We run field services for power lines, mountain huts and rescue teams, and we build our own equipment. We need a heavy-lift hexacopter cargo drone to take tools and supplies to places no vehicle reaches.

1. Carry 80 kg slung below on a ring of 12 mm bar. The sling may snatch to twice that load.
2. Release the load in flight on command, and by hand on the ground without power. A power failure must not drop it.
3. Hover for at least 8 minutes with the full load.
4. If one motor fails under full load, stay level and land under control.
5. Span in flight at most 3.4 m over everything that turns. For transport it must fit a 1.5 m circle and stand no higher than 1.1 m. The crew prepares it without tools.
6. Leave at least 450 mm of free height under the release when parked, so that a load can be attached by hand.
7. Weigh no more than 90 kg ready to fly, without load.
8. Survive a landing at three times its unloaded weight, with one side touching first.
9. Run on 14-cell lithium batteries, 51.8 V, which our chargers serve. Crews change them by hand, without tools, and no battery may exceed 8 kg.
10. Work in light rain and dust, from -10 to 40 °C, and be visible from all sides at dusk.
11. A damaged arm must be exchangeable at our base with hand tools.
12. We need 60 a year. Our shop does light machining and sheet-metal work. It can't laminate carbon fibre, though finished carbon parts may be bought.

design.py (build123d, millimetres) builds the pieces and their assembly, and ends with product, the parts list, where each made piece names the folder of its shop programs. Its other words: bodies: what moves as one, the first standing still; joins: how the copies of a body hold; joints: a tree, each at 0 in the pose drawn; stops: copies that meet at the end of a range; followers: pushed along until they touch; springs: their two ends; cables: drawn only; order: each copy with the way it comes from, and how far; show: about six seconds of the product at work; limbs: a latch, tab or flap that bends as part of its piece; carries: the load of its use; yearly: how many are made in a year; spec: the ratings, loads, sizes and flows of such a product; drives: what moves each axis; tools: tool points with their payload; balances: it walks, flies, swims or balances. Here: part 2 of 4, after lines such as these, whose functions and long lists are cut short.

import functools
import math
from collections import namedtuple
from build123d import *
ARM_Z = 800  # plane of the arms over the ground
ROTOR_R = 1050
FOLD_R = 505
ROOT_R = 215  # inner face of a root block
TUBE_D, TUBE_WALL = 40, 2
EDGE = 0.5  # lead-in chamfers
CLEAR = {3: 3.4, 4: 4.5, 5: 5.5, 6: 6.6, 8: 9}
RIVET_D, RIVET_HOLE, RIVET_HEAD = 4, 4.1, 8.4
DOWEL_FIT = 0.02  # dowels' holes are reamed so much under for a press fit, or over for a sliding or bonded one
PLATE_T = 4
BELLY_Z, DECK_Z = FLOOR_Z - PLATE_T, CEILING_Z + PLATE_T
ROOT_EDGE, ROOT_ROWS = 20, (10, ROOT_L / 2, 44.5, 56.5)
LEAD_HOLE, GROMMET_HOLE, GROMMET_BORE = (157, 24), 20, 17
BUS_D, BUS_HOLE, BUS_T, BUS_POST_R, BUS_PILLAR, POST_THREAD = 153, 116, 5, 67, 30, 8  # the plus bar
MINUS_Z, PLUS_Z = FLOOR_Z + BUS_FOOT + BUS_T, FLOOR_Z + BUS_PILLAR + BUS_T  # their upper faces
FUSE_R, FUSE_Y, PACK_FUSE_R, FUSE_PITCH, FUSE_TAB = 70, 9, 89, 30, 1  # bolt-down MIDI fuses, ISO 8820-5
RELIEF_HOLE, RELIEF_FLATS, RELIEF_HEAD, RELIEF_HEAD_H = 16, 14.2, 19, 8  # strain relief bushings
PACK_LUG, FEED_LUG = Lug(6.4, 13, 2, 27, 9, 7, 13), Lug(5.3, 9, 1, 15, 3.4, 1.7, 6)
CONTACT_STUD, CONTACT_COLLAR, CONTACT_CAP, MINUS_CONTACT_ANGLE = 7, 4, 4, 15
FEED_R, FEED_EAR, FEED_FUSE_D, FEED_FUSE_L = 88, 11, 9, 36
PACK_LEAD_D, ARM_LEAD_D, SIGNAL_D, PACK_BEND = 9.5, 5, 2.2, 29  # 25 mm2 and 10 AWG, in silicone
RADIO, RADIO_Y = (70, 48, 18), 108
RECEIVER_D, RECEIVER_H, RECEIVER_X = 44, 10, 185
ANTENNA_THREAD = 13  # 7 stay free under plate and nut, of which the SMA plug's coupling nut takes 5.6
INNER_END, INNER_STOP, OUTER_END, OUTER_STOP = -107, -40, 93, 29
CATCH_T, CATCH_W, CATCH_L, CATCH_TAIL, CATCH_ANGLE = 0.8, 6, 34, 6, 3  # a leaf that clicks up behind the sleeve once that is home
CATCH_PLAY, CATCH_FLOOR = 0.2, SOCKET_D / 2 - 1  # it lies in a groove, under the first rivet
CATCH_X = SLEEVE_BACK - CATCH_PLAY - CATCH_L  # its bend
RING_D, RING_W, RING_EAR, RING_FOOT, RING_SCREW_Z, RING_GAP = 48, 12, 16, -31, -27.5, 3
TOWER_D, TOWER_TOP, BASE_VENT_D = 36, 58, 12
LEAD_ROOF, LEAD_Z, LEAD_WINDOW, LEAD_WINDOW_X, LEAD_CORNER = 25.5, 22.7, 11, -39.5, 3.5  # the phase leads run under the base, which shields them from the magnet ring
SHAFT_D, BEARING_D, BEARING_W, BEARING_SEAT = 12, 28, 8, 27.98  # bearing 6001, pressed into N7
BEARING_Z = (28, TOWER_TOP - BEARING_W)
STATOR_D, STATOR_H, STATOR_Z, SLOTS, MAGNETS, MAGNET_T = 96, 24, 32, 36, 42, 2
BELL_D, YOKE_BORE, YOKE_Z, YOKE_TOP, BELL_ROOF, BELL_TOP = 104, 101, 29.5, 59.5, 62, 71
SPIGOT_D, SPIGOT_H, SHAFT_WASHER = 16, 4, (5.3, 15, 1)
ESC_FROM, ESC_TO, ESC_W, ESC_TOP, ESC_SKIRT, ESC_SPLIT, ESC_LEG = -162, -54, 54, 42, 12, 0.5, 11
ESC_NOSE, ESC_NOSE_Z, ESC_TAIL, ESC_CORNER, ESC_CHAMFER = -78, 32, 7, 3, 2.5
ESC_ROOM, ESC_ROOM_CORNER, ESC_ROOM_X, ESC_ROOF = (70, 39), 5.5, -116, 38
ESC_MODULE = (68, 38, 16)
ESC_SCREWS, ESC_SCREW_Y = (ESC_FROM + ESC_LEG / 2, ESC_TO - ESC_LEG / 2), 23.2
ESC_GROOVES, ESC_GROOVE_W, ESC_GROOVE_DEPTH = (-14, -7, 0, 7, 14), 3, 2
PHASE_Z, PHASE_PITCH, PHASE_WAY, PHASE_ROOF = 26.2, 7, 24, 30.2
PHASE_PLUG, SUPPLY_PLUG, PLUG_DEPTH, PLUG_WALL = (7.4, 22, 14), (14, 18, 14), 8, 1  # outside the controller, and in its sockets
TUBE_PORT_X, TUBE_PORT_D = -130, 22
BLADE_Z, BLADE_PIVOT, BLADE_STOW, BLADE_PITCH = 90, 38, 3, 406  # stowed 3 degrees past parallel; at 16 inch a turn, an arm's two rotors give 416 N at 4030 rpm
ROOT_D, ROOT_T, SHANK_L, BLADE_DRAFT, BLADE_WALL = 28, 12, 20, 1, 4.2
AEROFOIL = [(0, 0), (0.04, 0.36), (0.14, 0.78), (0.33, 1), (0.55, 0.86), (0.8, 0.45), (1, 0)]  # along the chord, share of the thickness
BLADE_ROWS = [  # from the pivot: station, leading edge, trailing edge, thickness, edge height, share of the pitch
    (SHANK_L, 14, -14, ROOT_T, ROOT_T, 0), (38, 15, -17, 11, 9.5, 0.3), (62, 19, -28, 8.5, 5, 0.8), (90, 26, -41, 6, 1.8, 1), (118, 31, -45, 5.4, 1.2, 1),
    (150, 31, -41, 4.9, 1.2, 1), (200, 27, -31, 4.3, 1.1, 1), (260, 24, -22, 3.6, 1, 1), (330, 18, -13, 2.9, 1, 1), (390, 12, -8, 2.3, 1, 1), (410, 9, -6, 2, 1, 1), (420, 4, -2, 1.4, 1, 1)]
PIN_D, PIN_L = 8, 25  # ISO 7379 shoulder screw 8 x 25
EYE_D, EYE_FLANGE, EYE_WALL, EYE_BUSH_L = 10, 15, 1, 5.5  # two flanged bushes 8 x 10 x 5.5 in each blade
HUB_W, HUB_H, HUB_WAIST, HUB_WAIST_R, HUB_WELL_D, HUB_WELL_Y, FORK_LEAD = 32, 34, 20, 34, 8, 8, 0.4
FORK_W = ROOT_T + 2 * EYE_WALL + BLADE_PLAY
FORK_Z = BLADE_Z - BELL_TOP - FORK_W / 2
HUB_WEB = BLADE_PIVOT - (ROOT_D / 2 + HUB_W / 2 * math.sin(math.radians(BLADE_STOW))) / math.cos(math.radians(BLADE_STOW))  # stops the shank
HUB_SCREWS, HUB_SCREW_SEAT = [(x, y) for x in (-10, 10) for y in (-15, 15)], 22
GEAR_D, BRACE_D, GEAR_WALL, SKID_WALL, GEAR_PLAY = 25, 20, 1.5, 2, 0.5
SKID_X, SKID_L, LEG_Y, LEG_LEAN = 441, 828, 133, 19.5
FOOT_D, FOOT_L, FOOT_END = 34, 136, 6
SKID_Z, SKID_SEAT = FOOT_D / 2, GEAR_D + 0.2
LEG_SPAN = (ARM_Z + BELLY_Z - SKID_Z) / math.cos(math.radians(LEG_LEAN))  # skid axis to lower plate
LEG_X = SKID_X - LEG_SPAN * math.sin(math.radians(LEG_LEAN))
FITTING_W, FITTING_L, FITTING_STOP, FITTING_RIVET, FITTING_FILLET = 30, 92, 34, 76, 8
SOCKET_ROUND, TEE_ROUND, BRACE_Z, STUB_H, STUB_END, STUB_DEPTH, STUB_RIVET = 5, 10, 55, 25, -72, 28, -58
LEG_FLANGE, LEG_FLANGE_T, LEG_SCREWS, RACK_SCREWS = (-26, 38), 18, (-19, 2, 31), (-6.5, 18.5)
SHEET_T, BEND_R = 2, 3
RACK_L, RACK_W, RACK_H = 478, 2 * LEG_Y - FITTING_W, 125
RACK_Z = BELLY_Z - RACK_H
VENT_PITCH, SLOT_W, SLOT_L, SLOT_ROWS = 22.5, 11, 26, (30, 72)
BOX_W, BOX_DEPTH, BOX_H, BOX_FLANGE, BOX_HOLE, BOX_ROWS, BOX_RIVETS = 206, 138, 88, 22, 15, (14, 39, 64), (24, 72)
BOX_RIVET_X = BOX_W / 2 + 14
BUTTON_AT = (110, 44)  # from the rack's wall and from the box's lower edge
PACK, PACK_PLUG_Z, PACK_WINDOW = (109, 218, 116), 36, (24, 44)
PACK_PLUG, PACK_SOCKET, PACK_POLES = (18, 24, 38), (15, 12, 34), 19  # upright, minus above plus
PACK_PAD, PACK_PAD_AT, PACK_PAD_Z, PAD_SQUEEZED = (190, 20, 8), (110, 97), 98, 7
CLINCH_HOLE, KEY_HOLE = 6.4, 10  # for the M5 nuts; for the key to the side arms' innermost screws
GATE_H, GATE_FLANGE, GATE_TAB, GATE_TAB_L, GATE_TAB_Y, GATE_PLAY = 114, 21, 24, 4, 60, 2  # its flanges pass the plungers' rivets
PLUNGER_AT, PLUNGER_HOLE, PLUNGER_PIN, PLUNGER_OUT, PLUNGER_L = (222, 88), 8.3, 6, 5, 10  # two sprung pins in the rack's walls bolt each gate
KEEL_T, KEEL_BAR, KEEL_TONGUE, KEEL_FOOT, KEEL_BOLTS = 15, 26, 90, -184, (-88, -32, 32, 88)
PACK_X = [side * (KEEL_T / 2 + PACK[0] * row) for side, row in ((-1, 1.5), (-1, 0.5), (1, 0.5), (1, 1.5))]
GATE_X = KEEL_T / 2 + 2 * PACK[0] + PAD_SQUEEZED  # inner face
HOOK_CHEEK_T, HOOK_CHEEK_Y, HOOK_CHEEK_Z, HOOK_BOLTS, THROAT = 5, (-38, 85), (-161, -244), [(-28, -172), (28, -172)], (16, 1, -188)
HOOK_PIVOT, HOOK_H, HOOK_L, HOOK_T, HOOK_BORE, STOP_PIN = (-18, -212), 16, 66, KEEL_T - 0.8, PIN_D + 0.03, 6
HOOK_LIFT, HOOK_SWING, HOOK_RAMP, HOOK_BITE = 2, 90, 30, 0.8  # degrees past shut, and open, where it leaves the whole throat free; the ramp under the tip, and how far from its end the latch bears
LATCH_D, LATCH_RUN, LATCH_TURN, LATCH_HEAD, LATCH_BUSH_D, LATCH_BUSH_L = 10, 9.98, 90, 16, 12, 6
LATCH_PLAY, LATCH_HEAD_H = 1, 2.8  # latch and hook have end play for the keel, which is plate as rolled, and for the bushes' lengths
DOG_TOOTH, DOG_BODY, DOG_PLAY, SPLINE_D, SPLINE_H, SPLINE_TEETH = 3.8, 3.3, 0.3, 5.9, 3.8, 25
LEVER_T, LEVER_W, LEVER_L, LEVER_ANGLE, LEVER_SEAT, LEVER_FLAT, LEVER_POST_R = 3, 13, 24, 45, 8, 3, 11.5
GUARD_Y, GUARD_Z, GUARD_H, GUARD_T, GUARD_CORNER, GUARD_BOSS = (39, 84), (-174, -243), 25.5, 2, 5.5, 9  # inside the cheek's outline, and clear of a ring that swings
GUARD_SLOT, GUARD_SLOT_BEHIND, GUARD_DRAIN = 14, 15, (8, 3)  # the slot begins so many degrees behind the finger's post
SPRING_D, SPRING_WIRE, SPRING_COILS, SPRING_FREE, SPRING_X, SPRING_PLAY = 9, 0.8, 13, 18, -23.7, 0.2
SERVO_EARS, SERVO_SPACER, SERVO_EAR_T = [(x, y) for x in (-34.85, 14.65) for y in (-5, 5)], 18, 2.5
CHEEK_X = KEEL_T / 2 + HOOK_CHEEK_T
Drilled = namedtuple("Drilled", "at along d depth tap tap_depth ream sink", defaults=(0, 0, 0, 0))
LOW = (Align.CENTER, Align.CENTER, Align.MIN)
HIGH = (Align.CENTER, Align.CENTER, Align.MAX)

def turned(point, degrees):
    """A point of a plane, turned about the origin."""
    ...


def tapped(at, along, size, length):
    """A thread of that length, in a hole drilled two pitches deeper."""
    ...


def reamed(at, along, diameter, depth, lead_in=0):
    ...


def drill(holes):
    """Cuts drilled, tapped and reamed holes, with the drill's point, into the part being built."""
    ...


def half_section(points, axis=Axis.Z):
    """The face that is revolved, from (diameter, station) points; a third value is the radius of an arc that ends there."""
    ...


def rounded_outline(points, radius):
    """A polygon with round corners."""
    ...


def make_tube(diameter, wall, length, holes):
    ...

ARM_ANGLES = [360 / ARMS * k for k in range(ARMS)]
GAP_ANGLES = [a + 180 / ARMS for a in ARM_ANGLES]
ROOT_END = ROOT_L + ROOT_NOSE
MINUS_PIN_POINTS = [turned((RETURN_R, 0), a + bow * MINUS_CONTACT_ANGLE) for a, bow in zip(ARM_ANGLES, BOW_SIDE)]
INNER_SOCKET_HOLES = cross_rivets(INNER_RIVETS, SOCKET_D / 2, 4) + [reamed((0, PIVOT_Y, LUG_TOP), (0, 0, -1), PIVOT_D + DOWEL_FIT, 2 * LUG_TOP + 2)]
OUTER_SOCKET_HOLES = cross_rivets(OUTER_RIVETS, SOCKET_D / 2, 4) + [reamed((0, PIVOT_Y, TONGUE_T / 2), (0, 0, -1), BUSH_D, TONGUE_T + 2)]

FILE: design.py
SPACER_Z, SPACER_D, SPACER_BORE, SPACER_EDGE = BEARING_Z[0] + BEARING_W, 16, SHAFT_D + 0.1, 0.3
SPACER_L = BEARING_Z[1] - SPACER_Z  # as long as the tower's shoulders lie apart


def make_bearing_spacer():
    with BuildPart() as spacer:
        Cylinder(SPACER_D / 2, SPACER_L, align=LOW)
        Cylinder(SPACER_BORE / 2, SPACER_L, align=LOW, mode=Mode.SUBTRACT)
        chamfer(spacer.edges().filter_by(GeomType.CIRCLE), SPACER_EDGE)
    return spacer.part


ESC_MID, ESC_L = (ESC_FROM + ESC_TO) / 2, ESC_TO - ESC_FROM
ESC_HOLES = [tapped((x, -ESC_SCREW_Y, ESC_SPLIT), (0, 0, 1), 3, 9) for x in ESC_SCREWS] + [Drilled((x, ESC_SCREW_Y, ESC_SPLIT), (0, 0, 1), CLEAR[3], ESC_SKIRT + 1) for x in ESC_SCREWS]


def make_controller_housing():
    with BuildPart() as housing:
        with BuildSketch(Plane.XY.offset(ESC_SPLIT)), Locations((ESC_MID, 0)):
            RectangleRounded(ESC_L, ESC_W, ESC_CORNER)
        extrude(amount=ESC_TOP - ESC_SPLIT)
        chamfer(housing.faces().sort_by(Axis.Z)[-1].edges(), ESC_CHAMFER)
        with BuildSketch(Plane.XZ):  # the sloping nose and tail, and the gap between the two pairs of legs
            Polygon((ESC_NOSE, ESC_TOP), (ESC_TO, ESC_NOSE_Z), (ESC_TO, ESC_TOP), align=None)
            Polygon((ESC_FROM, ESC_TOP), (ESC_FROM, ESC_TOP - ESC_TAIL), (ESC_FROM + ESC_TAIL, ESC_TOP), align=None)
            with Locations((ESC_MID, 0)):
                Rectangle(ESC_L - 2 * ESC_LEG, 2 * ESC_SKIRT)
        extrude(amount=ESC_W, both=True, mode=Mode.SUBTRACT)
        with Locations((ESC_MID, 0, 0)):  # saddle on the arm tube
            Cylinder(TUBE_D / 2, ESC_L, rotation=(0, 90, 0), mode=Mode.SUBTRACT)
        with BuildSketch(), Locations((ESC_ROOM_X, 0)):
            RectangleRounded(*ESC_ROOM, ESC_ROOM_CORNER)
        extrude(amount=ESC_ROOF, mode=Mode.SUBTRACT)
        with Locations((ESC_ROOM_X, 0, 0)):  # way for the phase leads
            Box(ESC_L, PHASE_WAY, PHASE_ROOF, align=(Align.MIN, Align.CENTER, Align.MIN), mode=Mode.SUBTRACT)
        with Locations(*[(ESC_MID, y, ESC_TOP) for y in ESC_GROOVES]):
            Box(ESC_L, ESC_GROOVE_W, ESC_GROOVE_DEPTH, align=HIGH, mode=Mode.SUBTRACT)
        drill(ESC_HOLES)
        with Locations(*[(x, ESC_SCREW_Y, ESC_SKIRT) for x in ESC_SCREWS]):
            Cylinder(3, ESC_TOP, align=LOW, mode=Mode.SUBTRACT)
    return housing.part


# ================================================================ propeller
HUB_WINDOWS = [Drilled((-HUB_W / 2, y, 14), (1, 0, 0), 6, HUB_W + 1) for y in (-7.5, 7.5)]


HUB_WELLS = HUB_SCREWS + [(0, HUB_WELL_Y), (0, -HUB_WELL_Y)]


def make_propeller_hub():
    with BuildPart() as hub:
        with BuildSketch():
            SlotCenterToCenter(2 * BLADE_PIVOT, HUB_W, rotation=90)
        extrude(amount=HUB_H)
        for side in (1, -1):
            with Locations((0, side * (HUB_WEB + HUB_W / 2), FORK_Z)):
                Box(HUB_W, HUB_W, FORK_W, align=LOW, mode=Mode.SUBTRACT)
            lead_in = [(HUB_W - 2 * FORK_LEAD, FORK_Z), (HUB_W + 2 * FORK_LEAD, FORK_Z - 2 * FORK_LEAD), (HUB_W + 2 * FORK_LEAD, FORK_Z + FORK_W + 2 * FORK_LEAD), (HUB_W - 2 * FORK_LEAD, FORK_Z + FORK_W)]
            end = Pos(0, side * BLADE_PIVOT) * Rot(0, 0, 90 - 90 * side)
            revolve(end * half_section(lead_in), Axis(end.position, (0, 0, 1)), 180, mode=Mode.SUBTRACT)
        with BuildSketch(Plane.XY.offset(HUB_SCREW_SEAT)):  # the waist, and the wells for the screws' heads
            with GridLocations(HUB_WAIST + 2 * HUB_WAIST_R, 0, 2, 1):
                Circle(HUB_WAIST_R)
            with Locations(*HUB_WELLS):
                Circle(HUB_WELL_D / 2)
        extrude(amount=HUB_H, mode=Mode.SUBTRACT)
        with Locations(Plane.XY.offset(HUB_H)):
            with Locations((0, BLADE_PIVOT), (0, -BLADE_PIVOT)):
                CounterBoreHole(3, PIN_D / 2, PIN_L)  # M6 under the shoulder
                CounterSinkHole(3, PIN_D / 2 + EDGE, counter_sink_angle=90)
            with Locations(*HUB_SCREWS):
                Hole(CLEAR[4] / 2)
        revolve(half_section([(0, 0), (SPIGOT_D + 2 * EDGE, 0), (SPIGOT_D, EDGE), (SPIGOT_D, SPIGOT_H + EDGE), (0, SPIGOT_H + EDGE)]), Axis.Z, mode=Mode.SUBTRACT)
        drill(HUB_WINDOWS)
    return hub.part


# The blades are bought in weighed and balanced pairs: carbon and epoxy, solid from eye to tip.
def blade_stations():
    """The blade's rows at close steps, on curves that pass through the given ones and never overshoot them."""
    rates = [[(v - u) / (b[0] - a[0]) for u, v in zip(a, b)] for a, b in zip(BLADE_ROWS, BLADE_ROWS[1:])]
    slopes = [[1, 0, 0, 0, 0, 0], *([2 * p * q / (p + q) if p * q > 0 else 0 for p, q in zip(a, b)] for a, b in zip(rates, rates[1:])), rates[-1]]
    rows = []
    for a, b, p, q in zip(BLADE_ROWS, BLADE_ROWS[1:], slopes, slopes[1:]):
        span = b[0] - a[0]
        steps = max(2, round(span / 20))
        for t in (k / steps for k in range(steps)):
            rows.append([(1 + 2 * t) * (1 - t) ** 2 * u + t * (1 - t) ** 2 * span * m + t * t * (3 - 2 * t) * v + t * t * (t - 1) * span * n for u, v, m, n in zip(a, b, p, q)])
    return rows + [BLADE_ROWS[-1]]


def blade_chord(row, along):
    """A point of the straight line under a section, from the leading edge (0) to the trailing edge (1)."""
    station, lead, trail, thickness, _, twist = row
    y = lead + along * (trail - lead)
    return Vector(station, y, -thickness / 2 + y * twist * BLADE_PITCH / (2 * math.pi * (station + BLADE_PIVOT)))


def blade_faces(row):
    """Points of a section's back and of its hollow pressure face."""
    *_, thickness, edge, twist = row
    camber = max(0, thickness - BLADE_WALL) * min(1, twist / BLADE_ROWS[2][5])
    lean = edge * math.tan(math.radians(BLADE_DRAFT)) / (row[1] - row[2])
    back = [blade_chord(row, lean + along * (1 - 2 * lean)) + (0, 0, edge + share * (thickness - edge)) for along, share in AEROFOIL]
    return back, [blade_chord(row, along) + (0, 0, share * camber) for along, share in AEROFOIL]


def blade_section(row):
    back, under = blade_faces(row)
    curves = [Edge.make_spline(points, parameters=[0, 0.06, 0.16, 0.34, 0.56, 0.8, 1]) for points in (back, under)]
    return Face(Wire([curves[0], Edge.make_line(back[-1], under[-1]), curves[1], Edge.make_line(under[0], back[0])]))


@functools.cache
def make_ccw_blade():
    with BuildPart() as blade:
        with BuildSketch(Plane.XY.offset(-ROOT_T / 2)):
            Circle(ROOT_D / 2)
            Rectangle(SHANK_L + 5, ROOT_D, align=(Align.MIN, Align.CENTER))
        extrude(amount=ROOT_T, taper=BLADE_DRAFT)
        split(bisect_by=Plane.YZ.offset(SHANK_L), keep=Keep.BOTTOM)
        loft([blade_section(row) for row in blade_stations()])
        Cylinder(EYE_D / 2, 2 * ROOT_T, mode=Mode.SUBTRACT)
    return blade.part


def make_cw_blade():
    return mirror(make_ccw_blade(), Plane.XZ)


# ================================================================ landing gear
LEG_L = LEG_SPAN - 2 * FITTING_STOP
BRACE_L = 2 * (SKID_X + STUB_END + STUB_DEPTH)
LEG_HOLES = [Drilled((x, 0, GEAR_D / 2), (0, 0, -1), RIVET_HOLE, 3) for x in (FITTING_RIVET - FITTING_STOP, LEG_L - FITTING_RIVET + FITTING_STOP)]
SKID_HOLES = [Drilled((SKID_L / 2 + y, 0, GEAR_D / 2), (0, 0, -1), RIVET_HOLE, 3) for y in (LEG_Y, -LEG_Y)]
BRACE_HOLES = [Drilled((BRACE_L / 2 + side * (SKID_X + STUB_RIVET), 0, -BRACE_D / 2), (0, 0, 1), RIVET_HOLE, 3) for side in (1, -1)]


def make_leg():
    return make_tube(GEAR_D, GEAR_WALL, LEG_L, LEG_HOLES)


def make_skid():
    return make_tube(GEAR_D, SKID_WALL, SKID_L, SKID_HOLES)


def make_brace():
    return make_tube(BRACE_D, GEAR_WALL, BRACE_L, BRACE_HOLES)


def on_leg(across, along):
    """A point of a gear fitting, which lies in its xy plane: outward across the leg, and up along it."""
    return (*turned((across, along), LEG_LEAN), 0)


def tube_seat(at, along, diameter, depth):
    return Drilled(at, along, diameter + GEAR_PLAY, depth, sink=diameter + GEAR_PLAY + 2 * EDGE)


def fitting_rivet(along):
    return Drilled(on_leg(FITTING_W / 2, along), on_leg(-1, 0), RIVET_HOLE, 4)


LEG_SOCKET_HOLES = [tube_seat(on_leg(0, -FITTING_L), on_leg(0, 1), GEAR_D, FITTING_L - FITTING_STOP), fitting_rivet(-FITTING_RIVET)]
LEG_SOCKET_HOLES += [tapped((x, 0, 0), (0, -1, 0), 5, 10.4) for x in LEG_SCREWS]
LEG_SOCKET_HOLES += [Drilled((x, -LEG_FLANGE_T / 2, FITTING_W / 2), (0, 0, -1), CLEAR[5], FITTING_W + 1) for x in RACK_SCREWS]


def leg_socket_outline():
    with BuildSketch() as side:
        with Locations((LEG_FLANGE[0], 0)):
            Rectangle(LEG_FLANGE[1] - LEG_FLANGE[0], LEG_FLANGE_T, align=(Align.MIN, Align.MAX))
        with Locations(on_leg(0, -(FITTING_L + 8) / 2)):
            Rectangle(FITTING_W, FITTING_L - 8, rotation=LEG_LEAN)
        fillet(side.vertices().filter_by(lambda v: abs(v.Y + LEG_FLANGE_T) < 0.01 and LEG_FLANGE[0] + 1 < v.X < LEG_FLANGE[1] - 1), FITTING_FILLET)
    return side.sketch


def make_leg_socket():
    with BuildPart() as socket:
        extrude(leg_socket_outline(), amount=FITTING_W / 2, both=True)
        flanks = socket.edges().filter_by(lambda e: abs(e.center().Z) > 1 and 10 - FITTING_L < e.center().Y < 0.1 - LEG_FLANGE_T)
        fillet(flanks, SOCKET_ROUND)
        drill(LEG_SOCKET_HOLES)
    return socket.part


TEE_HOLES = [tube_seat(on_leg(0, FITTING_L), on_leg(0, -1), GEAR_D, FITTING_L - FITTING_STOP), tube_seat((STUB_END, BRACE_Z, 0), (1, 0, 0), BRACE_D, STUB_DEPTH),
             fitting_rivet(FITTING_RIVET), fitting_rivet(0), Drilled((STUB_RIVET, BRACE_Z - STUB_H / 2, 0), (0, 1, 0), RIVET_HOLE, 4)]


def tee_outline():
    with BuildSketch() as side:
        Circle(FITTING_W / 2)
        with Locations(on_leg(0, FITTING_L / 2)):
            Rectangle(FITTING_W, FITTING_L, rotation=LEG_LEAN)
        with Locations((STUB_END, BRACE_Z)):
            Rectangle(-STUB_END - 20, STUB_H, align=(Align.MIN, Align.CENTER))
        fillet(side.vertices().filter_by(lambda v: abs(abs(v.Y - BRACE_Z) - STUB_H / 2) < 0.01 and v.X > STUB_END + 1), FITTING_FILLET)
    return side.sketch


def make_skid_tee():
    with BuildPart() as tee:
        extrude(tee_outline(), amount=FITTING_W / 2, both=True)
        flanks = tee.edges().filter_by(lambda e: abs(e.center().Z) > 1 and e.center().X > STUB_END + 1 and e.center().Y < FITTING_L - 7)
        fillet(flanks, TEE_ROUND)
        Hole(SKID_SEAT / 2)
        drill(TEE_HOLES)
    return tee.part


FOOT_SECTION = [(GEAR_D, 0), (FOOT_D - 5, 0), (FOOT_D, 8), (FOOT_D, FOOT_L - 8), (FOOT_D - 16, FOOT_L, -8), (0, FOOT_L), (0, FOOT_L - FOOT_END), (GEAR_D, FOOT_L - FOOT_END)]


def make_foot():
    with BuildPart() as foot:
        revolve(half_section(FOOT_SECTION), Axis.Z)
    return foot.part


# ================================================================ rack
def rack_wall_holes(rear):
    """Slots and screw holes of one wall of the rack: x along it, y up from the rack's underside."""
    columns = [VENT_PITCH * k for k in range(-9, 10) if abs(k) != 5]
    with BuildSketch() as holes:
        with Locations(*[(x, y) for x in columns for y in SLOT_ROWS if not (rear and min(abs(x - p) for p in PACK_X) < PACK_WINDOW[0] / 2 + 9)]):
            SlotOverall(SLOT_L, SLOT_W, rotation=90)
        if rear:
            with Locations(*[(x, SHEET_T + PACK_PLUG_Z) for x in PACK_X]):
                RectangleRounded(*PACK_WINDOW, 3)
        for diameter, points in (
            (CLINCH_HOLE, [(LEG_X + x, RACK_H - LEG_FLANGE_T / 2) for x in RACK_SCREWS]),
            (CLEAR[5], [(0, RACK_H - KEEL_BAR / 2)]),
            (RIVET_HOLE, [(BOX_RIVET_X, y) for y in BOX_RIVETS]),
            (PLUNGER_HOLE, [PLUNGER_AT]),
        ):
            with Locations(*sorted({(side * x, y) for x, y in points for side in (1, -1)})):
                Circle(diameter / 2)
    return holes.sketch


def rack_floor_holes():
    with BuildSketch() as holes:
        Rectangle(KEEL_T + 0.6, KEEL_TONGUE + 1)
        with GridLocations(2 * GATE_X + SHEET_T, 2 * GATE_TAB_Y, 2, 2):
            Rectangle(SHEET_T + 0.4, GATE_TAB + 0.4)
        with Locations(*[(x, 0) for x in PACK_X]), GridLocations(32, 96, 3, 2):
            SlotOverall(76, 18, rotation=90)
        with GridLocations(2 * (ROOT_R + ROOT_ROWS[0]), 2 * ROOT_EDGE, 2, 2):
            Circle(KEY_HOLE / 2)
    return holes.sketch


def make_rack():
    with BuildPart() as rack:
        with BuildSketch(Plane.YZ) as section:
            Rectangle(RACK_W, RACK_H, align=(Align.CENTER, Align.MIN))
            fillet(section.vertices().group_by(Axis.Y)[0], BEND_R + SHEET_T)
            with Locations((0, SHEET_T)):
                RectangleRounded(RACK_W - 2 * SHEET_T, 2 * RACK_H, BEND_R, align=(Align.CENTER, Align.MIN), mode=Mode.SUBTRACT)
        extrude(amount=RACK_L / 2, both=True)
        extrude(rack_floor_holes(), amount=SHEET_T, mode=Mode.SUBTRACT)
        for side in (1, -1):
            extrude(Plane.XZ.offset(-side * RACK_W / 2) * rack_wall_holes(side > 0), amount=SHEET_T, both=True, mode=Mode.SUBTRACT)
    return rack.part


def box_front_holes():
    with BuildSketch() as holes:
        with Locations(*[(VENT_PITCH * k, y) for k in range(-3, 4) for y in BOX_ROWS]):
            Circle(BOX_HOLE / 2)
    return holes.sketch


BOX_COLUMNS = [VENT_PITCH * k for k in (1, 2, 3)]
BOX_SIDE_HOLES = [(depth, y) for depth in BOX_COLUMNS for y in BOX_ROWS]
BOX_LEAD_HOLES = [(BOX_COLUMNS[1], BOX_ROWS[1]), (BOX_COLUMNS[2], BOX_ROWS[1]), (BOX_COLUMNS[0], BOX_ROWS[2])]  # with grommets, in the rear box: minus, plus, data
BUTTON_HOLE = 16.2


def make_box():
    """Its flanges lie on y = 0, its front toward -y."""
    with BuildPart() as box:
        with BuildSketch() as section:
            Rectangle(BOX_W, BOX_DEPTH, align=(Align.CENTER, Align.MAX))
            Rectangle(BOX_W + 2 * BOX_FLANGE, SHEET_T, align=(Align.CENTER, Align.MAX))
            Rectangle(BOX_W - 2 * SHEET_T, BOX_DEPTH - SHEET_T, align=(Align.CENTER, Align.MAX), mode=Mode.SUBTRACT)
            for x, y, radius in ((0, BOX_DEPTH, BEND_R + SHEET_T), (SHEET_T, BOX_DEPTH - SHEET_T, BEND_R), (0, SHEET_T, BEND_R), (SHEET_T, 0, BEND_R + SHEET_T)):
                fillet(section.vertices().filter_by(lambda v: math.dist((abs(v.X), -v.Y), (BOX_W / 2 - x, y)) < 0.01), radius)
        extrude(amount=BOX_H)
        extrude(Plane.XZ.offset(BOX_DEPTH) * box_front_holes(), amount=SHEET_T, both=True, mode=Mode.SUBTRACT)
        with BuildSketch(Plane.YZ), Locations(*[(-y, z) for y, z in BOX_SIDE_HOLES]):
            Circle(BOX_HOLE / 2)
        extrude(amount=BOX_W, both=True, mode=Mode.SUBTRACT)
        with BuildSketch(Plane.YZ), Locations((-BUTTON_AT[0], BUTTON_AT[1])):
            Circle(BUTTON_HOLE / 2)
        extrude(amount=-BOX_W, mode=Mode.SUBTRACT)
        with BuildSketch(Plane.XZ), Locations(*[(side * BOX_RIVET_X, z) for side in (1, -1) for z in BOX_RIVETS]):
            Circle(RIVET_HOLE / 2)
        extrude(amount=SHEET_T, mode=Mode.SUBTRACT)
    return box.part


GATE_W, GATE_LIFT = RACK_W - 2 * SHEET_T - GATE_PLAY, BEND_R + 1  # its flanges clear the rack's bends
GATE_HOLES = [Drilled((side * GATE_W / 2, PLUNGER_AT[1] - SHEET_T, GATE_X + SHEET_T - PLUNGER_AT[0]), (-side, 0, 0), CLEAR[PLUNGER_PIN], SHEET_T + 1) for side in (1, -1)]


def gate_face(width):
    """The gate seen from outside, with the two tabs that stand in the rack's floor."""
    with BuildSketch() as face:
        with Locations((0, GATE_LIFT)):
            Rectangle(width, GATE_H - GATE_LIFT, align=(Align.CENTER, Align.MIN))
        Rectangle(2 * GATE_TAB_Y + 2 * GATE_TAB, GATE_H, align=(Align.CENTER, Align.MIN))
        with GridLocations(2 * GATE_TAB_Y, 0, 2, 1):
            Rectangle(GATE_TAB, 2 * GATE_TAB_L)
        with Locations(*[(VENT_PITCH * k, y) for k in range(-4, 5) for y in (26, 88)]):
            SlotOverall(SLOT_L, SLOT_W, rotation=90, mode=Mode.SUBTRACT)
    return face.sketch


def make_gate():
    """Its outer face lies on z = 0, its flanges rise."""
    with BuildPart() as gate:
        with BuildSketch(Plane.XZ) as section:
            Rectangle(GATE_W, GATE_FLANGE, align=(Align.CENTER, Align.MIN))
            fillet(section.vertices().group_by(Axis.Y)[0], BEND_R + SHEET_T)
            with Locations((0, SHEET_T)):
                RectangleRounded(GATE_W - 2 * SHEET_T, 2 * GATE_FLANGE, BEND_R, align=(Align.CENTER, Align.MIN), mode=Mode.SUBTRACT)
        extrude(amount=GATE_H, both=True)
        extrude(gate_face(GATE_W + 2), amount=GATE_FLANGE, mode=Mode.INTERSECT)
        drill(GATE_HOLES)
    return gate.part


def make_pack_pad():
    with BuildPart() as pad:
        with BuildSketch():
            RectangleRounded(*PACK_PAD[:2], 4)
        extrude(amount=PACK_PAD[2])
    return pad.part


# ================================================================ cargo release; its flat pieces lie with x toward the tail and y up
KEEL_HALF, KEEL_KNEE = RACK_W / 2 - SHEET_T, RACK_Z + 10
KEEL_HOLES = [tapped((y, BELLY_Z, KEEL_T / 2), (0, -1, 0), 8, 15) for y in KEEL_BOLTS]
KEEL_HOLES += [tapped((side * KEEL_HALF, BELLY_Z - KEEL_BAR / 2, KEEL_T / 2), (-side, 0, 0), 5, 9.4) for side in (1, -1)]
KEEL_HOLES += [Drilled((y, z, KEEL_T), (0, 0, -1), CLEAR[6], KEEL_T + 1) for y, z in HOOK_BOLTS]


def keel_blank():
    under = BELLY_Z - KEEL_BAR
    half = [(KEEL_HALF, BELLY_Z), (KEEL_HALF, under), (KEEL_HALF - 12, under), (KEEL_TONGUE / 2, KEEL_KNEE), (KEEL_TONGUE / 2, KEEL_FOOT)]
    window = rounded_outline([(-82, under), (-28, KEEL_KNEE), (28, KEEL_KNEE), (82, under)], 8)
    return rounded_outline([(-x, y) for x, y in half] + half[::-1], 2) - window


def make_keel():
    with BuildPart() as keel:
        extrude(keel_blank(), amount=KEEL_T, dir=(0, 0, 1))
        drill(KEEL_HOLES)
    return keel.part


def on_hook(point, angle=0):
    x, y = turned(point, -angle)
    return (HOOK_PIVOT[0] + x, HOOK_PIVOT[1] + y)


STOP_PINS = [on_hook((54, HOOK_H / 2 + STOP_PIN / 2), -HOOK_LIFT), on_hook((12, -HOOK_H / 2 - STOP_PIN / 2), HOOK_SWING)]  # past shut, and open
LATCH_OFF_TIP = turned((-HOOK_BITE, -LATCH_RUN / 2), HOOK_RAMP)  # the ramp lies on the latch's round, so that the load doesn't turn it
LATCH_AT = on_hook((HOOK_L + LATCH_OFF_TIP[0], LATCH_OFF_TIP[1]))
SERVO_SCREW_POINTS = [(LATCH_AT[0] + across, LATCH_AT[1] - along) for along, across in SERVO_EARS]

GUARD_SCREW_POINTS = [(GUARD_Y[1] - GUARD_CORNER, GUARD_Z[0] - GUARD_CORNER), *SERVO_SCREW_POINTS[0::2]]  # both cheeks have the servo's threads
CHEEK_HOLES = [reamed((x, y, HOOK_CHEEK_T), (0, 0, -1), d, HOOK_CHEEK_T + 2) for d, points in ((PIN_D, [HOOK_PIVOT]), (LATCH_BUSH_D, [LATCH_AT]), (STOP_PIN + DOWEL_FIT, STOP_PINS)) for x, y in points]
CHEEK_HOLES += [tapped((x, y, HOOK_CHEEK_T), (0, 0, -1), 4, HOOK_CHEEK_T + 1.5) for x, y in SERVO_SCREW_POINTS + GUARD_SCREW_POINTS[:1]]


def cheek_blank():
    (top, bottom), (front, rear) = HOOK_CHEEK_Z, HOOK_CHEEK_Y
    with BuildSketch() as cheek:
        Polygon((rear, top), (front, top), (front, bottom), (rear, bottom), align=None)
        with Locations((THROAT[1], THROAT[2] - 50)):  # the throat for the load ring
            SlotOverall(100, THROAT[0], rotation=90, mode=Mode.SUBTRACT)
        fillet(cheek.vertices().filter_by(lambda v: v.Y > top - 1 or v.Y < bottom + 1), 5)
        with Locations(*HOOK_BOLTS):
            Circle(CLEAR[6] / 2, mode=Mode.SUBTRACT)
    return cheek.sketch


def make_hook_cheek():
    with BuildPart() as cheek:
        extrude(cheek_blank(), amount=HOOK_CHEEK_T)
        drill(CHEEK_HOLES)
    return cheek.part


def hook_outline():
    with BuildSketch() as outline:
        Circle(HOOK_H / 2)
        Rectangle(HOOK_L + 5, HOOK_H, align=(Align.MIN, Align.CENTER))
        Circle(HOOK_L, mode=Mode.INTERSECT)
        with Locations((HOOK_L, 0)):
            Rectangle(HOOK_L, HOOK_H, rotation=HOOK_RAMP, align=(Align.CENTER, Align.MAX), mode=Mode.SUBTRACT)
        with Locations((THROAT[1] - HOOK_PIVOT[0], HOOK_H / 2 + 7)):  # the ring lies in this hollow
            Circle(9, mode=Mode.SUBTRACT)
    return outline.sketch


def make_cargo_hook():
    with BuildPart() as hook:
        extrude(hook_outline(), amount=HOOK_T)
        Cylinder(HOOK_BORE / 2, HOOK_T, align=LOW, mode=Mode.SUBTRACT)
    return hook.part


LATCH_BUSH_END = KEEL_T / 2 + LATCH_BUSH_L
JOURNAL, DOG_Z = LATCH_BUSH_END + LATCH_PLAY / 2, LATCH_BUSH_END + DOG_PLAY  # half its length; the tip of the dog's tooth
LATCH_FLAT, LATCH_TOP, LATCH_END = KEEL_T + LATCH_PLAY + 0.6, JOURNAL + LATCH_HEAD_H, 0.2 - JOURNAL - LEVER_T
LATCH_OUTSIDE = [(LEVER_SEAT - 2 * EDGE, LATCH_END), (LEVER_SEAT, LATCH_END + EDGE), (LEVER_SEAT, -JOURNAL), (LATCH_RUN - 0.6, -JOURNAL), (LATCH_RUN, 0.3 - JOURNAL), (LATCH_RUN, JOURNAL),
                 (LATCH_HEAD, JOURNAL), (LATCH_HEAD, LATCH_TOP)]
LATCH_HOLE = tapped((0, 0, LATCH_END), (0, 0, 1), 4, 8)
LATCH_FLATS = [(0, -LATCH_FLAT / 2, LATCH_FLAT / 2), (0, DOG_Z - LATCH_PLAY, LATCH_TOP), (LEVER_FLAT, LATCH_END, -JOURNAL)]  # from the axis, from, to: for hook, dog and lever


def make_latch_shaft():
    with BuildPart() as latch:
        revolve(half_section([(0, LATCH_END)] + LATCH_OUTSIDE + [(0, LATCH_TOP)]), Axis.Z)
        for off_axis, start, end in LATCH_FLATS:
            with Locations((0, -off_axis, start)):
                Box(LATCH_HEAD, LATCH_HEAD, end - start, align=(Align.CENTER, Align.MAX, Align.MIN), mode=Mode.SUBTRACT)
        drill([LATCH_HOLE])
    return latch.part


DOG_L, DOG_BORE, DOG_MINOR = DOG_TOOTH + DOG_BODY, 5.2, SPLINE_D - 0.5  # the bore is the broach's pilot hole
DOG_SPLINE = [turned((d / 2, 0), 360 / SPLINE_TEETH * (k + share) - 90) for k in range(SPLINE_TEETH)  # servo spline, 25 teeth on 5.9
              for d, share in ((SPLINE_D + 0.06, -0.17), (DOG_MINOR, -0.15), (DOG_MINOR, 0.15), (SPLINE_D + 0.06, 0.17))]


def make_latch_dog():
    """Its quarter tooth pushes the latch's half-round head, which can run a quarter turn ahead of it."""
    with BuildPart() as dog:
        Cylinder(LATCH_HEAD / 2, DOG_L, align=LOW)
        with BuildSketch():
            Circle(LATCH_HEAD)
            Rectangle(LATCH_HEAD, LATCH_HEAD, align=(Align.MAX, Align.MAX), mode=Mode.SUBTRACT)
        extrude(amount=DOG_TOOTH, mode=Mode.SUBTRACT)
        Cylinder(DOG_BORE / 2, DOG_L, align=LOW, mode=Mode.SUBTRACT)
        with BuildSketch(Plane.XY.offset(DOG_L)):
            Polygon(*DOG_SPLINE, align=None)
        extrude(amount=-DOG_L, mode=Mode.SUBTRACT)
    return dog.part


LEVER_POST, FINGER_POST = turned((LEVER_POST_R, 0), LEVER_ANGLE), turned((LEVER_L, 0), LEVER_ANGLE)
LEVER_HOLES = [tapped((x, y, LEVER_T), (0, 0, -1), 4, LEVER_T + 1.5) for x, y in (LEVER_POST, FINGER_POST)]


def lever_blank():
    with BuildSketch() as seat:
        Circle(LEVER_SEAT / 2 + 0.1)
        with Locations((0, -LEVER_FLAT - 0.1)):
            Rectangle(LEVER_W, LEVER_W, align=(Align.CENTER, Align.MAX), mode=Mode.SUBTRACT)
    with BuildSketch() as blank:
        with Locations(turned((LEVER_L / 2, 0), LEVER_ANGLE)):
            SlotCenterToCenter(LEVER_L, LEVER_W, rotation=LEVER_ANGLE)
        add(seat.sketch, mode=Mode.SUBTRACT)
    return blank.sketch


def make_release_lever():
    """A fingertip in the guard's slot turns it, and frees the load without power."""
    with BuildPart() as lever:
        extrude(lever_blank(), amount=LEVER_T)
        drill(LEVER_HOLES)
    return lever.part


def make_lever_guard():
    """A cup over lever and spring, with its rim on z = 0: a sling finds nothing to catch on."""
    size, middle = (GUARD_Y[1] - GUARD_Y[0], GUARD_Z[0] - GUARD_Z[1]), (sum(GUARD_Y) / 2, sum(GUARD_Z) / 2)
    with BuildPart() as guard:
        with BuildSketch(), Locations(middle):
            RectangleRounded(*size, GUARD_CORNER)
        extrude(amount=-GUARD_H)
        chamfer(guard.faces().sort_by(Axis.Z)[0].edges(), GUARD_T / 2)
        with BuildSketch():
            with Locations(middle):
                RectangleRounded(size[0] - 2 * GUARD_T, size[1] - 2 * GUARD_T, GUARD_CORNER - GUARD_T)
            with Locations(*GUARD_SCREW_POINTS):
                Circle(GUARD_BOSS / 2, mode=Mode.SUBTRACT)
        extrude(amount=GUARD_T - GUARD_H, mode=Mode.SUBTRACT)
        with BuildSketch():
            with BuildLine(mode=Mode.PRIVATE):
                way = CenterArc(LATCH_AT, LEVER_L, LEVER_ANGLE - LATCH_TURN, LATCH_TURN + GUARD_SLOT_BEHIND)
            SlotArc(way, GUARD_SLOT)
            with Locations(*GUARD_SCREW_POINTS):
                Circle(CLEAR[4] / 2)
        extrude(amount=-GUARD_H, mode=Mode.SUBTRACT)
        with Locations((GUARD_Y[0] + 2 * GUARD_DRAIN[0], GUARD_Z[1], 0)):  # drain
            Box(GUARD_DRAIN[0], 3 * GUARD_T, GUARD_DRAIN[1], align=HIGH, mode=Mode.SUBTRACT)
    return guard.part


SPRING_POSTS = [Vector(*SERVO_SCREW_POINTS[1], SPRING_X), Vector(*LATCH_AT, SPRING_X) + LEVER_POST]  # on the cheek, on the lever
SPRING_WAY = (SPRING_POSTS[1] - SPRING_POSTS[0]).normalized()
SPRING_ENDS = [SPRING_POSTS[0] + 2 * SPRING_WAY, SPRING_POSTS[1] - 2 * SPRING_WAY]  # on the M4 screws' shanks
SPRING_L = (SPRING_ENDS[1] - SPRING_ENDS[0]).length


def make_latch_spring():
    return make_ring(SPRING_D - 2 * SPRING_WIRE, SPRING_D, SPRING_L)


# ================================================================ bought parts
def make_screw(size, length, head, height, key, domed):
    with BuildPart() as screw:
        top = [(head, 0.15 * height), (1.25 * key, height, -0.75 * head)] if domed else [(head, 0.9 * height), (0.9 * head, height)]
        revolve(half_section([(0, -length), (0.78 * size, -length), (size, 0.12 * size - length), (size, 0), (head, 0), *top, (0, height)]), Axis.Z)
        with BuildSketch(Plane.XY.offset(height)):
            RegularPolygon(key / 2, 6, major_radius=False)
        extrude(amount=-0.55 * height, mode=Mode.SUBTRACT)
    return screw.part


def make_cap_screw(size, length):
    """ISO 4762."""
    head, key = {3: (5.5, 2.5), 4: (7, 3), 5: (8.5, 4), 6: (10, 5), 8: (13, 6)}[size]
    return make_screw(size, length, head, size, key, False)


def make_button_screw(size, length):
    """ISO 7380."""
    head, key = {3: (5.7, 2), 4: (7.6, 2.5), 5: (9.5, 3), 6: (10.5, 4)}[size]
    return make_screw(size, length, head, 0.55 * size, key, True)


def make_hexagon(flats, height, bore):
    with BuildPart() as hexagon:
        with BuildSketch():
            RegularPolygon(flats / 2, 6, major_radius=False)
            Circle(bore / 2, mode=Mode.SUBTRACT)
        extrude(amount=height)
    return hexagon.part


def make_lock_nut():
    """ISO 7040, M6."""
    size, flats, body, height = 6, 10, 5.2, 7
    with BuildPart() as nut:
        add(make_hexagon(flats, body, size))
        revolve(half_section([(size, body), (0.94 * flats, body), (0.8 * flats, height), (size, height)]), Axis.Z)
    return nut.part


def make_turned(section):
    with BuildPart() as part:
        revolve(half_section(section), Axis.Z)
    return part.part


def make_ring(bore, outside, height):
    return make_turned([(bore, 0), (outside, 0), (outside, height), (bore, height)])


def make_dowel(diameter, length):
    """ISO 8734 and ISO 2338."""
    lead = diameter / 10
    return make_turned([(0, 0), (diameter - 2 * lead, 0), (diameter, lead), (diameter, length - lead), (diameter - 2 * lead, length), (0, length)])


def make_blind_rivet(grip):
    return make_turned([(0, -grip - 4), (4.3, -grip - 4), (5.8, -grip - 1.6), (5.4, -grip - 0.3), (RIVET_D, -grip), (RIVET_D, 0), (RIVET_HEAD, 0), (RIVET_HEAD, 0.6), (2.4, 1.7, -6), (2.4, 0.5), (0, 0.5)])


def make_shoulder_screw():
    """ISO 7379, from the end of its shoulder."""
    with BuildPart() as screw:
        revolve(half_section([(0, -11), (4.8, -11), (6, -10.4), (6, -2.6), (4.6, -2.6), (4.6, 0), (PIN_D - 0.02, 0), (PIN_D - 0.02, PIN_L), (13, PIN_L), (13, PIN_L + 5), (12, PIN_L + 5.5), (0, PIN_L + 5.5)]), Axis.Z)
        with BuildSketch(Plane.XY.offset(PIN_L + 5.5)):
            RegularPolygon(2, 6, major_radius=False)
        extrude(amount=-3.3, mode=Mode.SUBTRACT)
    return screw.part


def make_clinch_nut():
    """M5."""
    return make_turned([(5, -0.9), (CLINCH_HOLE, -0.9), (CLINCH_HOLE, 0), (8.7, 0), (8.7, 2), (5, 2)])


def make_bearing_outer():
    return make_turned([(17.3, 0.3), (24, 0.3), (24, 0), (BEARING_D, 0), (BEARING_D, BEARING_W), (24, BEARING_W), (24, BEARING_W - 0.3), (17.3, BEARING_W - 0.3)])


def make_plunger_body():
    """From the outer face of the rack's wall; its ferrule is riveted over inside."""
    bore, ferrule, lip = PLUNGER_PIN + 0.06, PLUNGER_HOLE - 0.1, -SHEET_T - 0.6
    return make_turned([(bore, lip), (9.4, lip), (10, -SHEET_T), (ferrule, -SHEET_T), (ferrule, 0), (11, 0), (11, PLUNGER_L), (bore, PLUNGER_L)])


def make_plunger_pin():
    """Its tip ends behind the gate's flange, clear of the pack."""
    tip = -SHEET_T - PLUNGER_OUT
    return make_turned([(0, tip), (PLUNGER_PIN - 2, tip), (PLUNGER_PIN, tip + 1), (PLUNGER_PIN, PLUNGER_L), (11, PLUNGER_L), (11, PLUNGER_L + 3), (14, PLUNGER_L + 4.5), (14, PLUNGER_L + 6.5),
                        (12, PLUNGER_L + 7.5), (0, PLUNGER_L + 7.5)])


def make_o_ring(bore, cord=2):
    with BuildPart() as ring:
        Torus((bore + cord) / 2, cord / 2)
    return ring.part


def make_blade_bush():
    """From the underside of its flange."""
    bore, end = PIN_D + 0.03, EYE_WALL - EYE_BUSH_L
    return make_turned([(bore, end), (EYE_D - 0.4, end), (EYE_D, end + 0.6), (EYE_D, 0), (EYE_FLANGE, 0), (EYE_FLANGE, EYE_WALL), (bore + 1, EYE_WALL), (bore, EYE_WALL - 0.5)])


LEAD_BLOCK = (LEAD_WINDOW - 3, PHASE_WAY - 4, STATOR_Z + 0.5 - LEAD_Z + ARM_LEAD_D / 2)


def make_stator():
    with BuildPart() as stator:
        with BuildSketch(Plane.XY.offset(STATOR_Z)):
            Circle(STATOR_D / 2)
            with PolarLocations(STATOR_D / 2, SLOTS, 180 / SLOTS):
                Rectangle(26, 1.6, mode=Mode.SUBTRACT)
            with PolarLocations(26, 6):
                Circle(5, mode=Mode.SUBTRACT)
            Circle(TOWER_D / 2 + 0.02, mode=Mode.SUBTRACT)
        extrude(amount=STATOR_H)
        with Locations((0, 0, STATOR_Z + STATOR_H / 2)), PolarLocations(40, SLOTS):  # the coils
            Box(10, 4.2, STATOR_H + 6)
        with Locations((LEAD_WINDOW_X, 0, STATOR_Z + 0.5)):  # the potted block that the phase leads leave
            Box(*LEAD_BLOCK, align=HIGH)
    return stator.part


def make_magnet_ring():
    with BuildPart() as ring:
        revolve(half_section([(YOKE_BORE, YOKE_Z), (BELL_D, YOKE_Z), (BELL_D, YOKE_TOP), (YOKE_BORE, YOKE_TOP)]), Axis.Z)
        with Locations((0, 0, STATOR_Z)), PolarLocations(YOKE_BORE / 2 - MAGNET_T, MAGNETS):
            Box(MAGNET_T + 0.2, 6, STATOR_H, align=(Align.MIN, Align.CENTER, Align.MIN))
    return ring.part


def make_block(size, corner):
    with BuildPart() as block:
        with BuildSketch():
            RectangleRounded(*size[:2], corner)
        extrude(amount=size[2])
    return block.part


PHASE_SOCKET = Plane((ESC_MODULE[0] / 2, 0, PHASE_Z - ESC_ROOF + ESC_MODULE[2]), x_dir=(0, 0, -1), z_dir=(1, 0, 0))  # on the controller; z looks out
SUPPLY_SOCKET = Plane((TUBE_PORT_X - ESC_ROOM_X, 0, 0), x_dir=(1, 0, 0), z_dir=(0, 0, -1))


def keyed_nose(size, tight=0.0):
    """The part of a plug that enters its socket; one cut corner is the key."""
    width, height = (v - 2 * PLUG_WALL + tight for v in size[:2])
    with BuildSketch() as nose:
        Rectangle(width, height)
        chamfer(nose.vertices().group_by(Axis.X)[0].sort_by(Axis.Y)[0], 2)
    return nose.sketch


def make_speed_controller():
    with BuildPart() as module:
        add(make_block(ESC_MODULE, 6))
        for socket, size in ((PHASE_SOCKET, PHASE_PLUG), (SUPPLY_SOCKET, SUPPLY_PLUG)):
            extrude(socket * keyed_nose(size), amount=-PLUG_DEPTH, mode=Mode.SUBTRACT)
    return module.part


def make_controller_plug(size):
    with BuildPart() as plug:
        add(make_block(size, 3))
        extrude(keyed_nose(size, 0.04), amount=-PLUG_DEPTH)
    return plug.part


def make_radio():
    with BuildPart() as radio:
        add(make_block(RADIO, 3))
        with BuildSketch(Plane.XY.offset(RADIO[2])):  # its fan
            Circle(15)
            Circle(7, mode=Mode.SUBTRACT)
        extrude(amount=-5, mode=Mode.SUBTRACT)
    return radio.part


def make_receiver():
    return make_turned([(0, 0), (RECEIVER_D, 0), (RECEIVER_D, RECEIVER_H - 4), (RECEIVER_D - 8, RECEIVER_H, -4), (0, RECEIVER_H)])


def make_antenna():
    """On an SMA bulkhead, 1/4 x 36."""
    return make_turned([(0, -ANTENNA_THREAD), (6.35, -ANTENNA_THREAD), (6.35, 0), (12, 0), (12, 12), (15, 14), (15, 78), (4, 84, -6), (0, 84)])


def make_grommet():
    seat, under = GROMMET_HOLE - 0.1, -PLATE_T - 0.1
    with BuildPart() as bushing:
        revolve(half_section([(GROMMET_BORE, -7), (GROMMET_HOLE - 1, -7), (GROMMET_HOLE + 0.8, under), (seat, under), (seat, 0), (23, 0), (23, 1.5), (GROMMET_BORE + 2, 1.5), (GROMMET_BORE, 0.5, -1)]), Axis.Z)
        Box(3, GROMMET_HOLE, GROMMET_HOLE, align=(Align.CENTER, Align.MIN, Align.CENTER), mode=Mode.SUBTRACT)  # it is pinched shut to go in
    return bushing.part


def make_box_grommet():
    """From the middle of its groove."""
    half = [(PACK_LEAD_D + 0.5, 2.5), (PACK_LEAD_D + 2.5, 3.5), (BOX_HOLE + 1, 3.5), (BOX_HOLE + 3.5, 2.5), (BOX_HOLE + 3.5, SHEET_T / 2), (BOX_HOLE, SHEET_T / 2)]
    return make_turned(half + [(d, -z) for d, z in half[::-1]])


def make_strain_relief():
    """Two halves that snap together round a lead; its head stands on z = 0, outside the plate."""
    seat, under = RELIEF_HOLE - 0.2, -PLATE_T - 0.1
    with BuildPart() as bushing:
        revolve(half_section([(PACK_LEAD_D, -7), (RELIEF_HOLE - 1.8, -7), (RELIEF_HOLE + 1, under), (seat, under), (seat, 0), (RELIEF_HEAD, 0), (RELIEF_HEAD, RELIEF_HEAD_H - 0.8),
                              (RELIEF_HEAD - 1.6, RELIEF_HEAD_H), (PACK_LEAD_D, RELIEF_HEAD_H)]), Axis.Z)
        with GridLocations(RELIEF_FLATS + 3.8, 0, 2, 1):
            Box(4, RELIEF_HOLE, 7, align=HIGH, mode=Mode.SUBTRACT)
        Box(0.3, 2 * RELIEF_HOLE, 7, align=HIGH, mode=Mode.SUBTRACT)
    return bushing.part


def make_insulator(size, height):
    """A male-female standoff, from the shoulder of its stud."""
    with BuildPart() as post:
        with BuildSketch():
            RegularPolygon({4: 8, 5: 8, 6: 10}[size] / 2, 6, major_radius=False)
        extrude(amount=height)
        Cylinder(size / 2, PLATE_T, align=HIGH)
        with Locations((0, 0, height)):
            Cylinder(size / 2, POST_THREAD, align=HIGH, mode=Mode.SUBTRACT)
    return post.part


def pin_side(size, groove):
    """A contact pin from its collar to its tip, with the groove for the plug's latch."""
    return [(size.pin, 0), (size.pin, size.length - 3), (size.pin - 2 * groove, size.length - 3), (size.pin - 2 * groove, size.length - 2), (size.pin, size.length - 2),
            (size.pin, size.length - 1), (size.pin - 1.5, size.length), (0, size.length)]


def make_contact_pin(size):
    """From the face that bears on the work."""
    with BuildPart() as pin:
        with BuildSketch():
            RegularPolygon(size.flats / 2, 6, major_radius=False)
        extrude(amount=CONTACT_COLLAR)
        Cylinder(size.stud / 2, CONTACT_STUD, align=HIGH)
        revolve(Pos(0, 0, CONTACT_COLLAR) * half_section([(0, 0), *pin_side(size, 0.5)]), Axis.Z)
    return pin.part


def make_arm_plug(size):
    """It stands on its pin's collar, and can swivel there; the lead leaves along x."""
    top = size.length + CONTACT_CAP
    with BuildPart() as plug:
        Cylinder(size.head / 2, top, align=LOW)
        chamfer(plug.edges().group_by(Axis.Z)[-1], 1)
        with BuildSketch(Plane.YZ), Locations((0, top / 2)):
            Circle(size.barrel / 2)
        extrude(amount=size.reach)
        revolve(half_section([(0, 0), *pin_side(size, 0.35)]), Axis.Z, mode=Mode.SUBTRACT)
    return plug.part


def make_lug(size):
    """A crimped ring terminal, on its palm; the lead leaves along x."""
    mouth, barrel = Plane.YZ.offset(size.reach), Plane.YZ.offset(size.reach - size.barrel)
    with BuildPart() as lug:
        with BuildSketch():
            Circle(size.palm / 2)
            Rectangle(size.palm / 2, size.palm, align=(Align.MIN, Align.CENTER))
            Polygon((size.palm / 2, -size.palm / 2), (size.reach - size.barrel + 1, -size.bore / 2), (size.reach - size.barrel + 1, size.bore / 2), (size.palm / 2, size.palm / 2), align=None)
            Circle(size.hole / 2, mode=Mode.SUBTRACT)
        extrude(amount=size.thickness)
        with BuildSketch(barrel), Locations((0, size.tube / 2 + 0.1)):
            Circle(size.tube / 2)
        extrude(amount=size.barrel)
        with BuildSketch(mouth), Locations((0, size.tube / 2 + 0.1)):
            Circle(size.bore / 2)
        extrude(amount=1.5 - size.barrel, mode=Mode.SUBTRACT)
    return lug.part


def make_midi_fuse(hole):
    """From the underside of its inner tab."""
    with BuildPart() as fuse:
        with BuildSketch(), Locations((FUSE_PITCH / 2, 0)):
            RectangleRounded(FUSE_PITCH + 11, 12, 3)
            with GridLocations(FUSE_PITCH, 0, 2, 1):
                Circle(hole / 2, mode=Mode.SUBTRACT)
        extrude(amount=FUSE_TAB)
        with Locations((FUSE_PITCH / 2, 0, FUSE_TAB / 2)):
            Box(16, 12, 8)
    return fuse.part


def make_feed_fuse():
    """An in-line fuse holder on a ring tongue; the lead leaves along x."""
    with BuildPart() as holder:
        with BuildSketch():
            SlotCenterPoint((4, 0), (8, 0), FEED_FUSE_D)
            Circle(FEED_LUG.hole / 2, mode=Mode.SUBTRACT)
        extrude(amount=FUSE_TAB)
        with BuildSketch(Plane.YZ.offset(10)), Locations((0, FEED_FUSE_D / 2 + 0.1)):
            Circle(FEED_FUSE_D / 2)
        extrude(amount=FEED_FUSE_L - 10)
    return holder.part


def make_pack():
    with BuildPart() as pack:  # its pull strap is left out
        add(make_block(PACK, 6))
        fillet(pack.faces().sort_by(Axis.Z)[-1].edges(), 4)
        with Locations((0, PACK[1] / 2, PACK_PLUG_Z)):  # its socket
            Box(*PACK_SOCKET, align=(Align.CENTER, Align.MAX, Align.CENTER), mode=Mode.SUBTRACT)
    return pack.part


def make_pack_plug():
    with BuildPart() as plug:
        Box(PACK_SOCKET[0] + 0.04, PACK_SOCKET[1], PACK_SOCKET[2] + 0.04, align=(Align.CENTER, Align.MAX, Align.CENTER))
        Box(*PACK_PLUG, align=(Align.CENTER, Align.MIN, Align.CENTER))
    return plug.part


def make_safety_switch():
    with BuildPart() as switch:
        revolve(half_section([(0, -26), (14, -26), (14, -15), (16, -15), (16, 0), (18, 0), (18, 1.2), (16.4, 2), (12.2, 2), (12.2, -3.1), (0, -3.1)]), Axis.Z)
        with Locations((0, 0, -26)), GridLocations(4, 0, 3, 1):  # solder tabs
            Box(0.5, 2.8, 7, align=HIGH)
        with Locations((0, 0, -31)):
            Cylinder(0.6, 9, rotation=(0, 90, 0), mode=Mode.SUBTRACT)
    return switch.part


def make_safety_button():
    return make_turned([(0, -0.5), (12, -0.5), (12, 4.75), (11.5, 5, -0.25), (0, 5)])


def make_servo_case():
    """From the underside of its ears; the output stands on the z axis."""
    with BuildPart() as case:
        with Locations((-10.1, 0, -26.7)):
            Box(40.4, 20, 36.7, align=LOW)
        with BuildSketch():
            with Locations((-10.1, 0)):
                RectangleRounded(54.5, 20, 1.6)
            with Locations(*SERVO_EARS):
                Circle(2.2, mode=Mode.SUBTRACT)
        extrude(amount=SERVO_EAR_T)
        with Locations((0, 0, 10)):
            Cylinder(6.5, 1.6, align=LOW)
        with Locations((0, 0, 9.6)):
            Cylinder(SPLINE_D / 2 + 0.05, 2, align=LOW, mode=Mode.SUBTRACT)
    return case.part


def make_servo_output():
    top = 11.6 + SPLINE_H
    with BuildPart() as output:
        with Locations((0, 0, top)):
            Cylinder(SPLINE_D / 2, SPLINE_H + 2, align=HIGH)
            with PolarLocations(SPLINE_D / 2, SPLINE_TEETH):  # between the teeth
                Box(0.1 * SPLINE_D, 1.3 * SPLINE_D / SPLINE_TEETH, SPLINE_H - 0.4, align=HIGH, mode=Mode.SUBTRACT)
            Hole(1.5, SPLINE_H + 1)
    return output.part


# ================================================================ places
def facing(at, way):
    """Stands a part's z axis on a point."""
    return Location(Plane(at, z_dir=way))


def mouths(hosts, holes, lift=0.0):
    """Where screws and rivets sit on these holes of these copies."""
    return [host * facing(Vector(hole.at) - Vector(hole.along) * lift, -Vector(hole.along)) for host in hosts for hole in holes]


def rivet_holes(holes):
    return [hole for hole in holes if hole.d == RIVET_HOLE]


UP, DOWN, OVER = (0, 0, 1), (0, 0, -1), Rot(180, 0, 0)
ALONG_X = Location(Plane.YZ)  # z to x, x to y, y to z
UPRIGHT = Location(Plane.XZ)  # y to z
CENTRE = Pos(0, 0, ARM_Z)
ARM = [CENTRE * Rot(0, 0, a) for a in ARM_ANGLES]
GAP = [CENTRE * Rot(0, 0, a) for a in GAP_ANGLES]
ROOT = [arm * Pos(ROOT_R, 0, 0) for arm in ARM]
FOLD = [arm * Pos(FOLD_R, 0, 0) for arm in ARM]
TIP = [arm * Pos(ROTOR_R, 0, 0) for arm in ARM]
RING = [arm * Pos(r, 0, 0) * ALONG_X for arm in ARM for r in (ROOT_R + ROOT_END - RING_W, FOLD_R + INNER_END, FOLD_R + OUTER_END - RING_W)]
DRIVE = [tip * flip for tip in TIP for flip in (Location(), OVER)]  # upper, lower
HAND = [1 - 2 * (k % 2) for k in range(len(ARM))]  # both rotors of an arm turn one way, its neighbours' the other
BLADE = [[tip * Pos(0, side * level * BLADE_PIVOT, level * BLADE_Z) * Rot(0, 0, 180 + side * level * BLADE_STOW) for level in (1, -1) for side in (1, -1)] for tip in TIP]
EYES = [place for places in BLADE for place in places]
MODULE = [drive * Pos(ESC_ROOM_X, 0, ESC_ROOF - ESC_MODULE[2]) for drive in DRIVE]
PIVOT = [drive * Pos(0, side * BLADE_PIVOT, BELL_TOP) for drive in DRIVE for side in (1, -1)]
SIDES = [Rot(0, 0, 0), Rot(0, 0, 180)]
TEE = [side * Pos(SKID_X, y, SKID_Z) * UPRIGHT for side in SIDES for y in (-LEG_Y, LEG_Y)]
LEG_SOCKET = [tee * Pos(on_leg(0, LEG_SPAN)) for tee in TEE]
RACK = CENTRE * Pos(0, 0, RACK_Z)
BOX = [RACK * side * Pos(0, -RACK_W / 2, 0) for side in SIDES]
GATE = [RACK * side * Location(Plane((GATE_X + SHEET_T, 0, SHEET_T), x_dir=(0, -1, 0), z_dir=(-1, 0, 0))) for side in SIDES]
PACKS = [RACK * Pos(x, 0, SHEET_T) for x in PACK_X]
KEEL = CENTRE * ALONG_X  # its middle plane
SERVO = KEEL * Location(Plane((*LATCH_AT, CHEEK_X + SERVO_SPACER + SERVO_EAR_T), x_dir=(0, -1, 0), z_dir=DOWN))
BUTTON = BOX[0] * facing((-BOX_W / 2, -BUTTON_AT[0], BUTTON_AT[1]), (-1, 0, 0))
LATCH = KEEL * Pos(*LATCH_AT, 0)
LEVER_Z = -JOURNAL - LEVER_T  # its outer face
CATCH = [fold * Pos(CATCH_X, -CATCH_FLOOR, 0) * Rot(90, 0, 0) for fold in FOLD]
FOLD_RIVET_HOLES = [hole._replace(at=(hole.at[0], -CATCH_FLOOR - CATCH_T, 0)) if k == 1 else hole for k, hole in enumerate(rivet_holes(INNER_SOCKET_HOLES + OUTER_SOCKET_HOLES))]  # one holds the catch
FUSES = [arm * Pos(FUSE_R, side * FUSE_Y, PLUS_Z) for arm in ARM for side in (1, -1)]
PLUS_PINS = [fuse * Pos(FUSE_PITCH, 0, FUSE_TAB) for fuse in FUSES]
MINUS_PINS = [CENTRE * Pos(x, y, MINUS_Z) * Rot(0, 0, a) for (x, y), a in zip(MINUS_PIN_POINTS, ARM_ANGLES)]
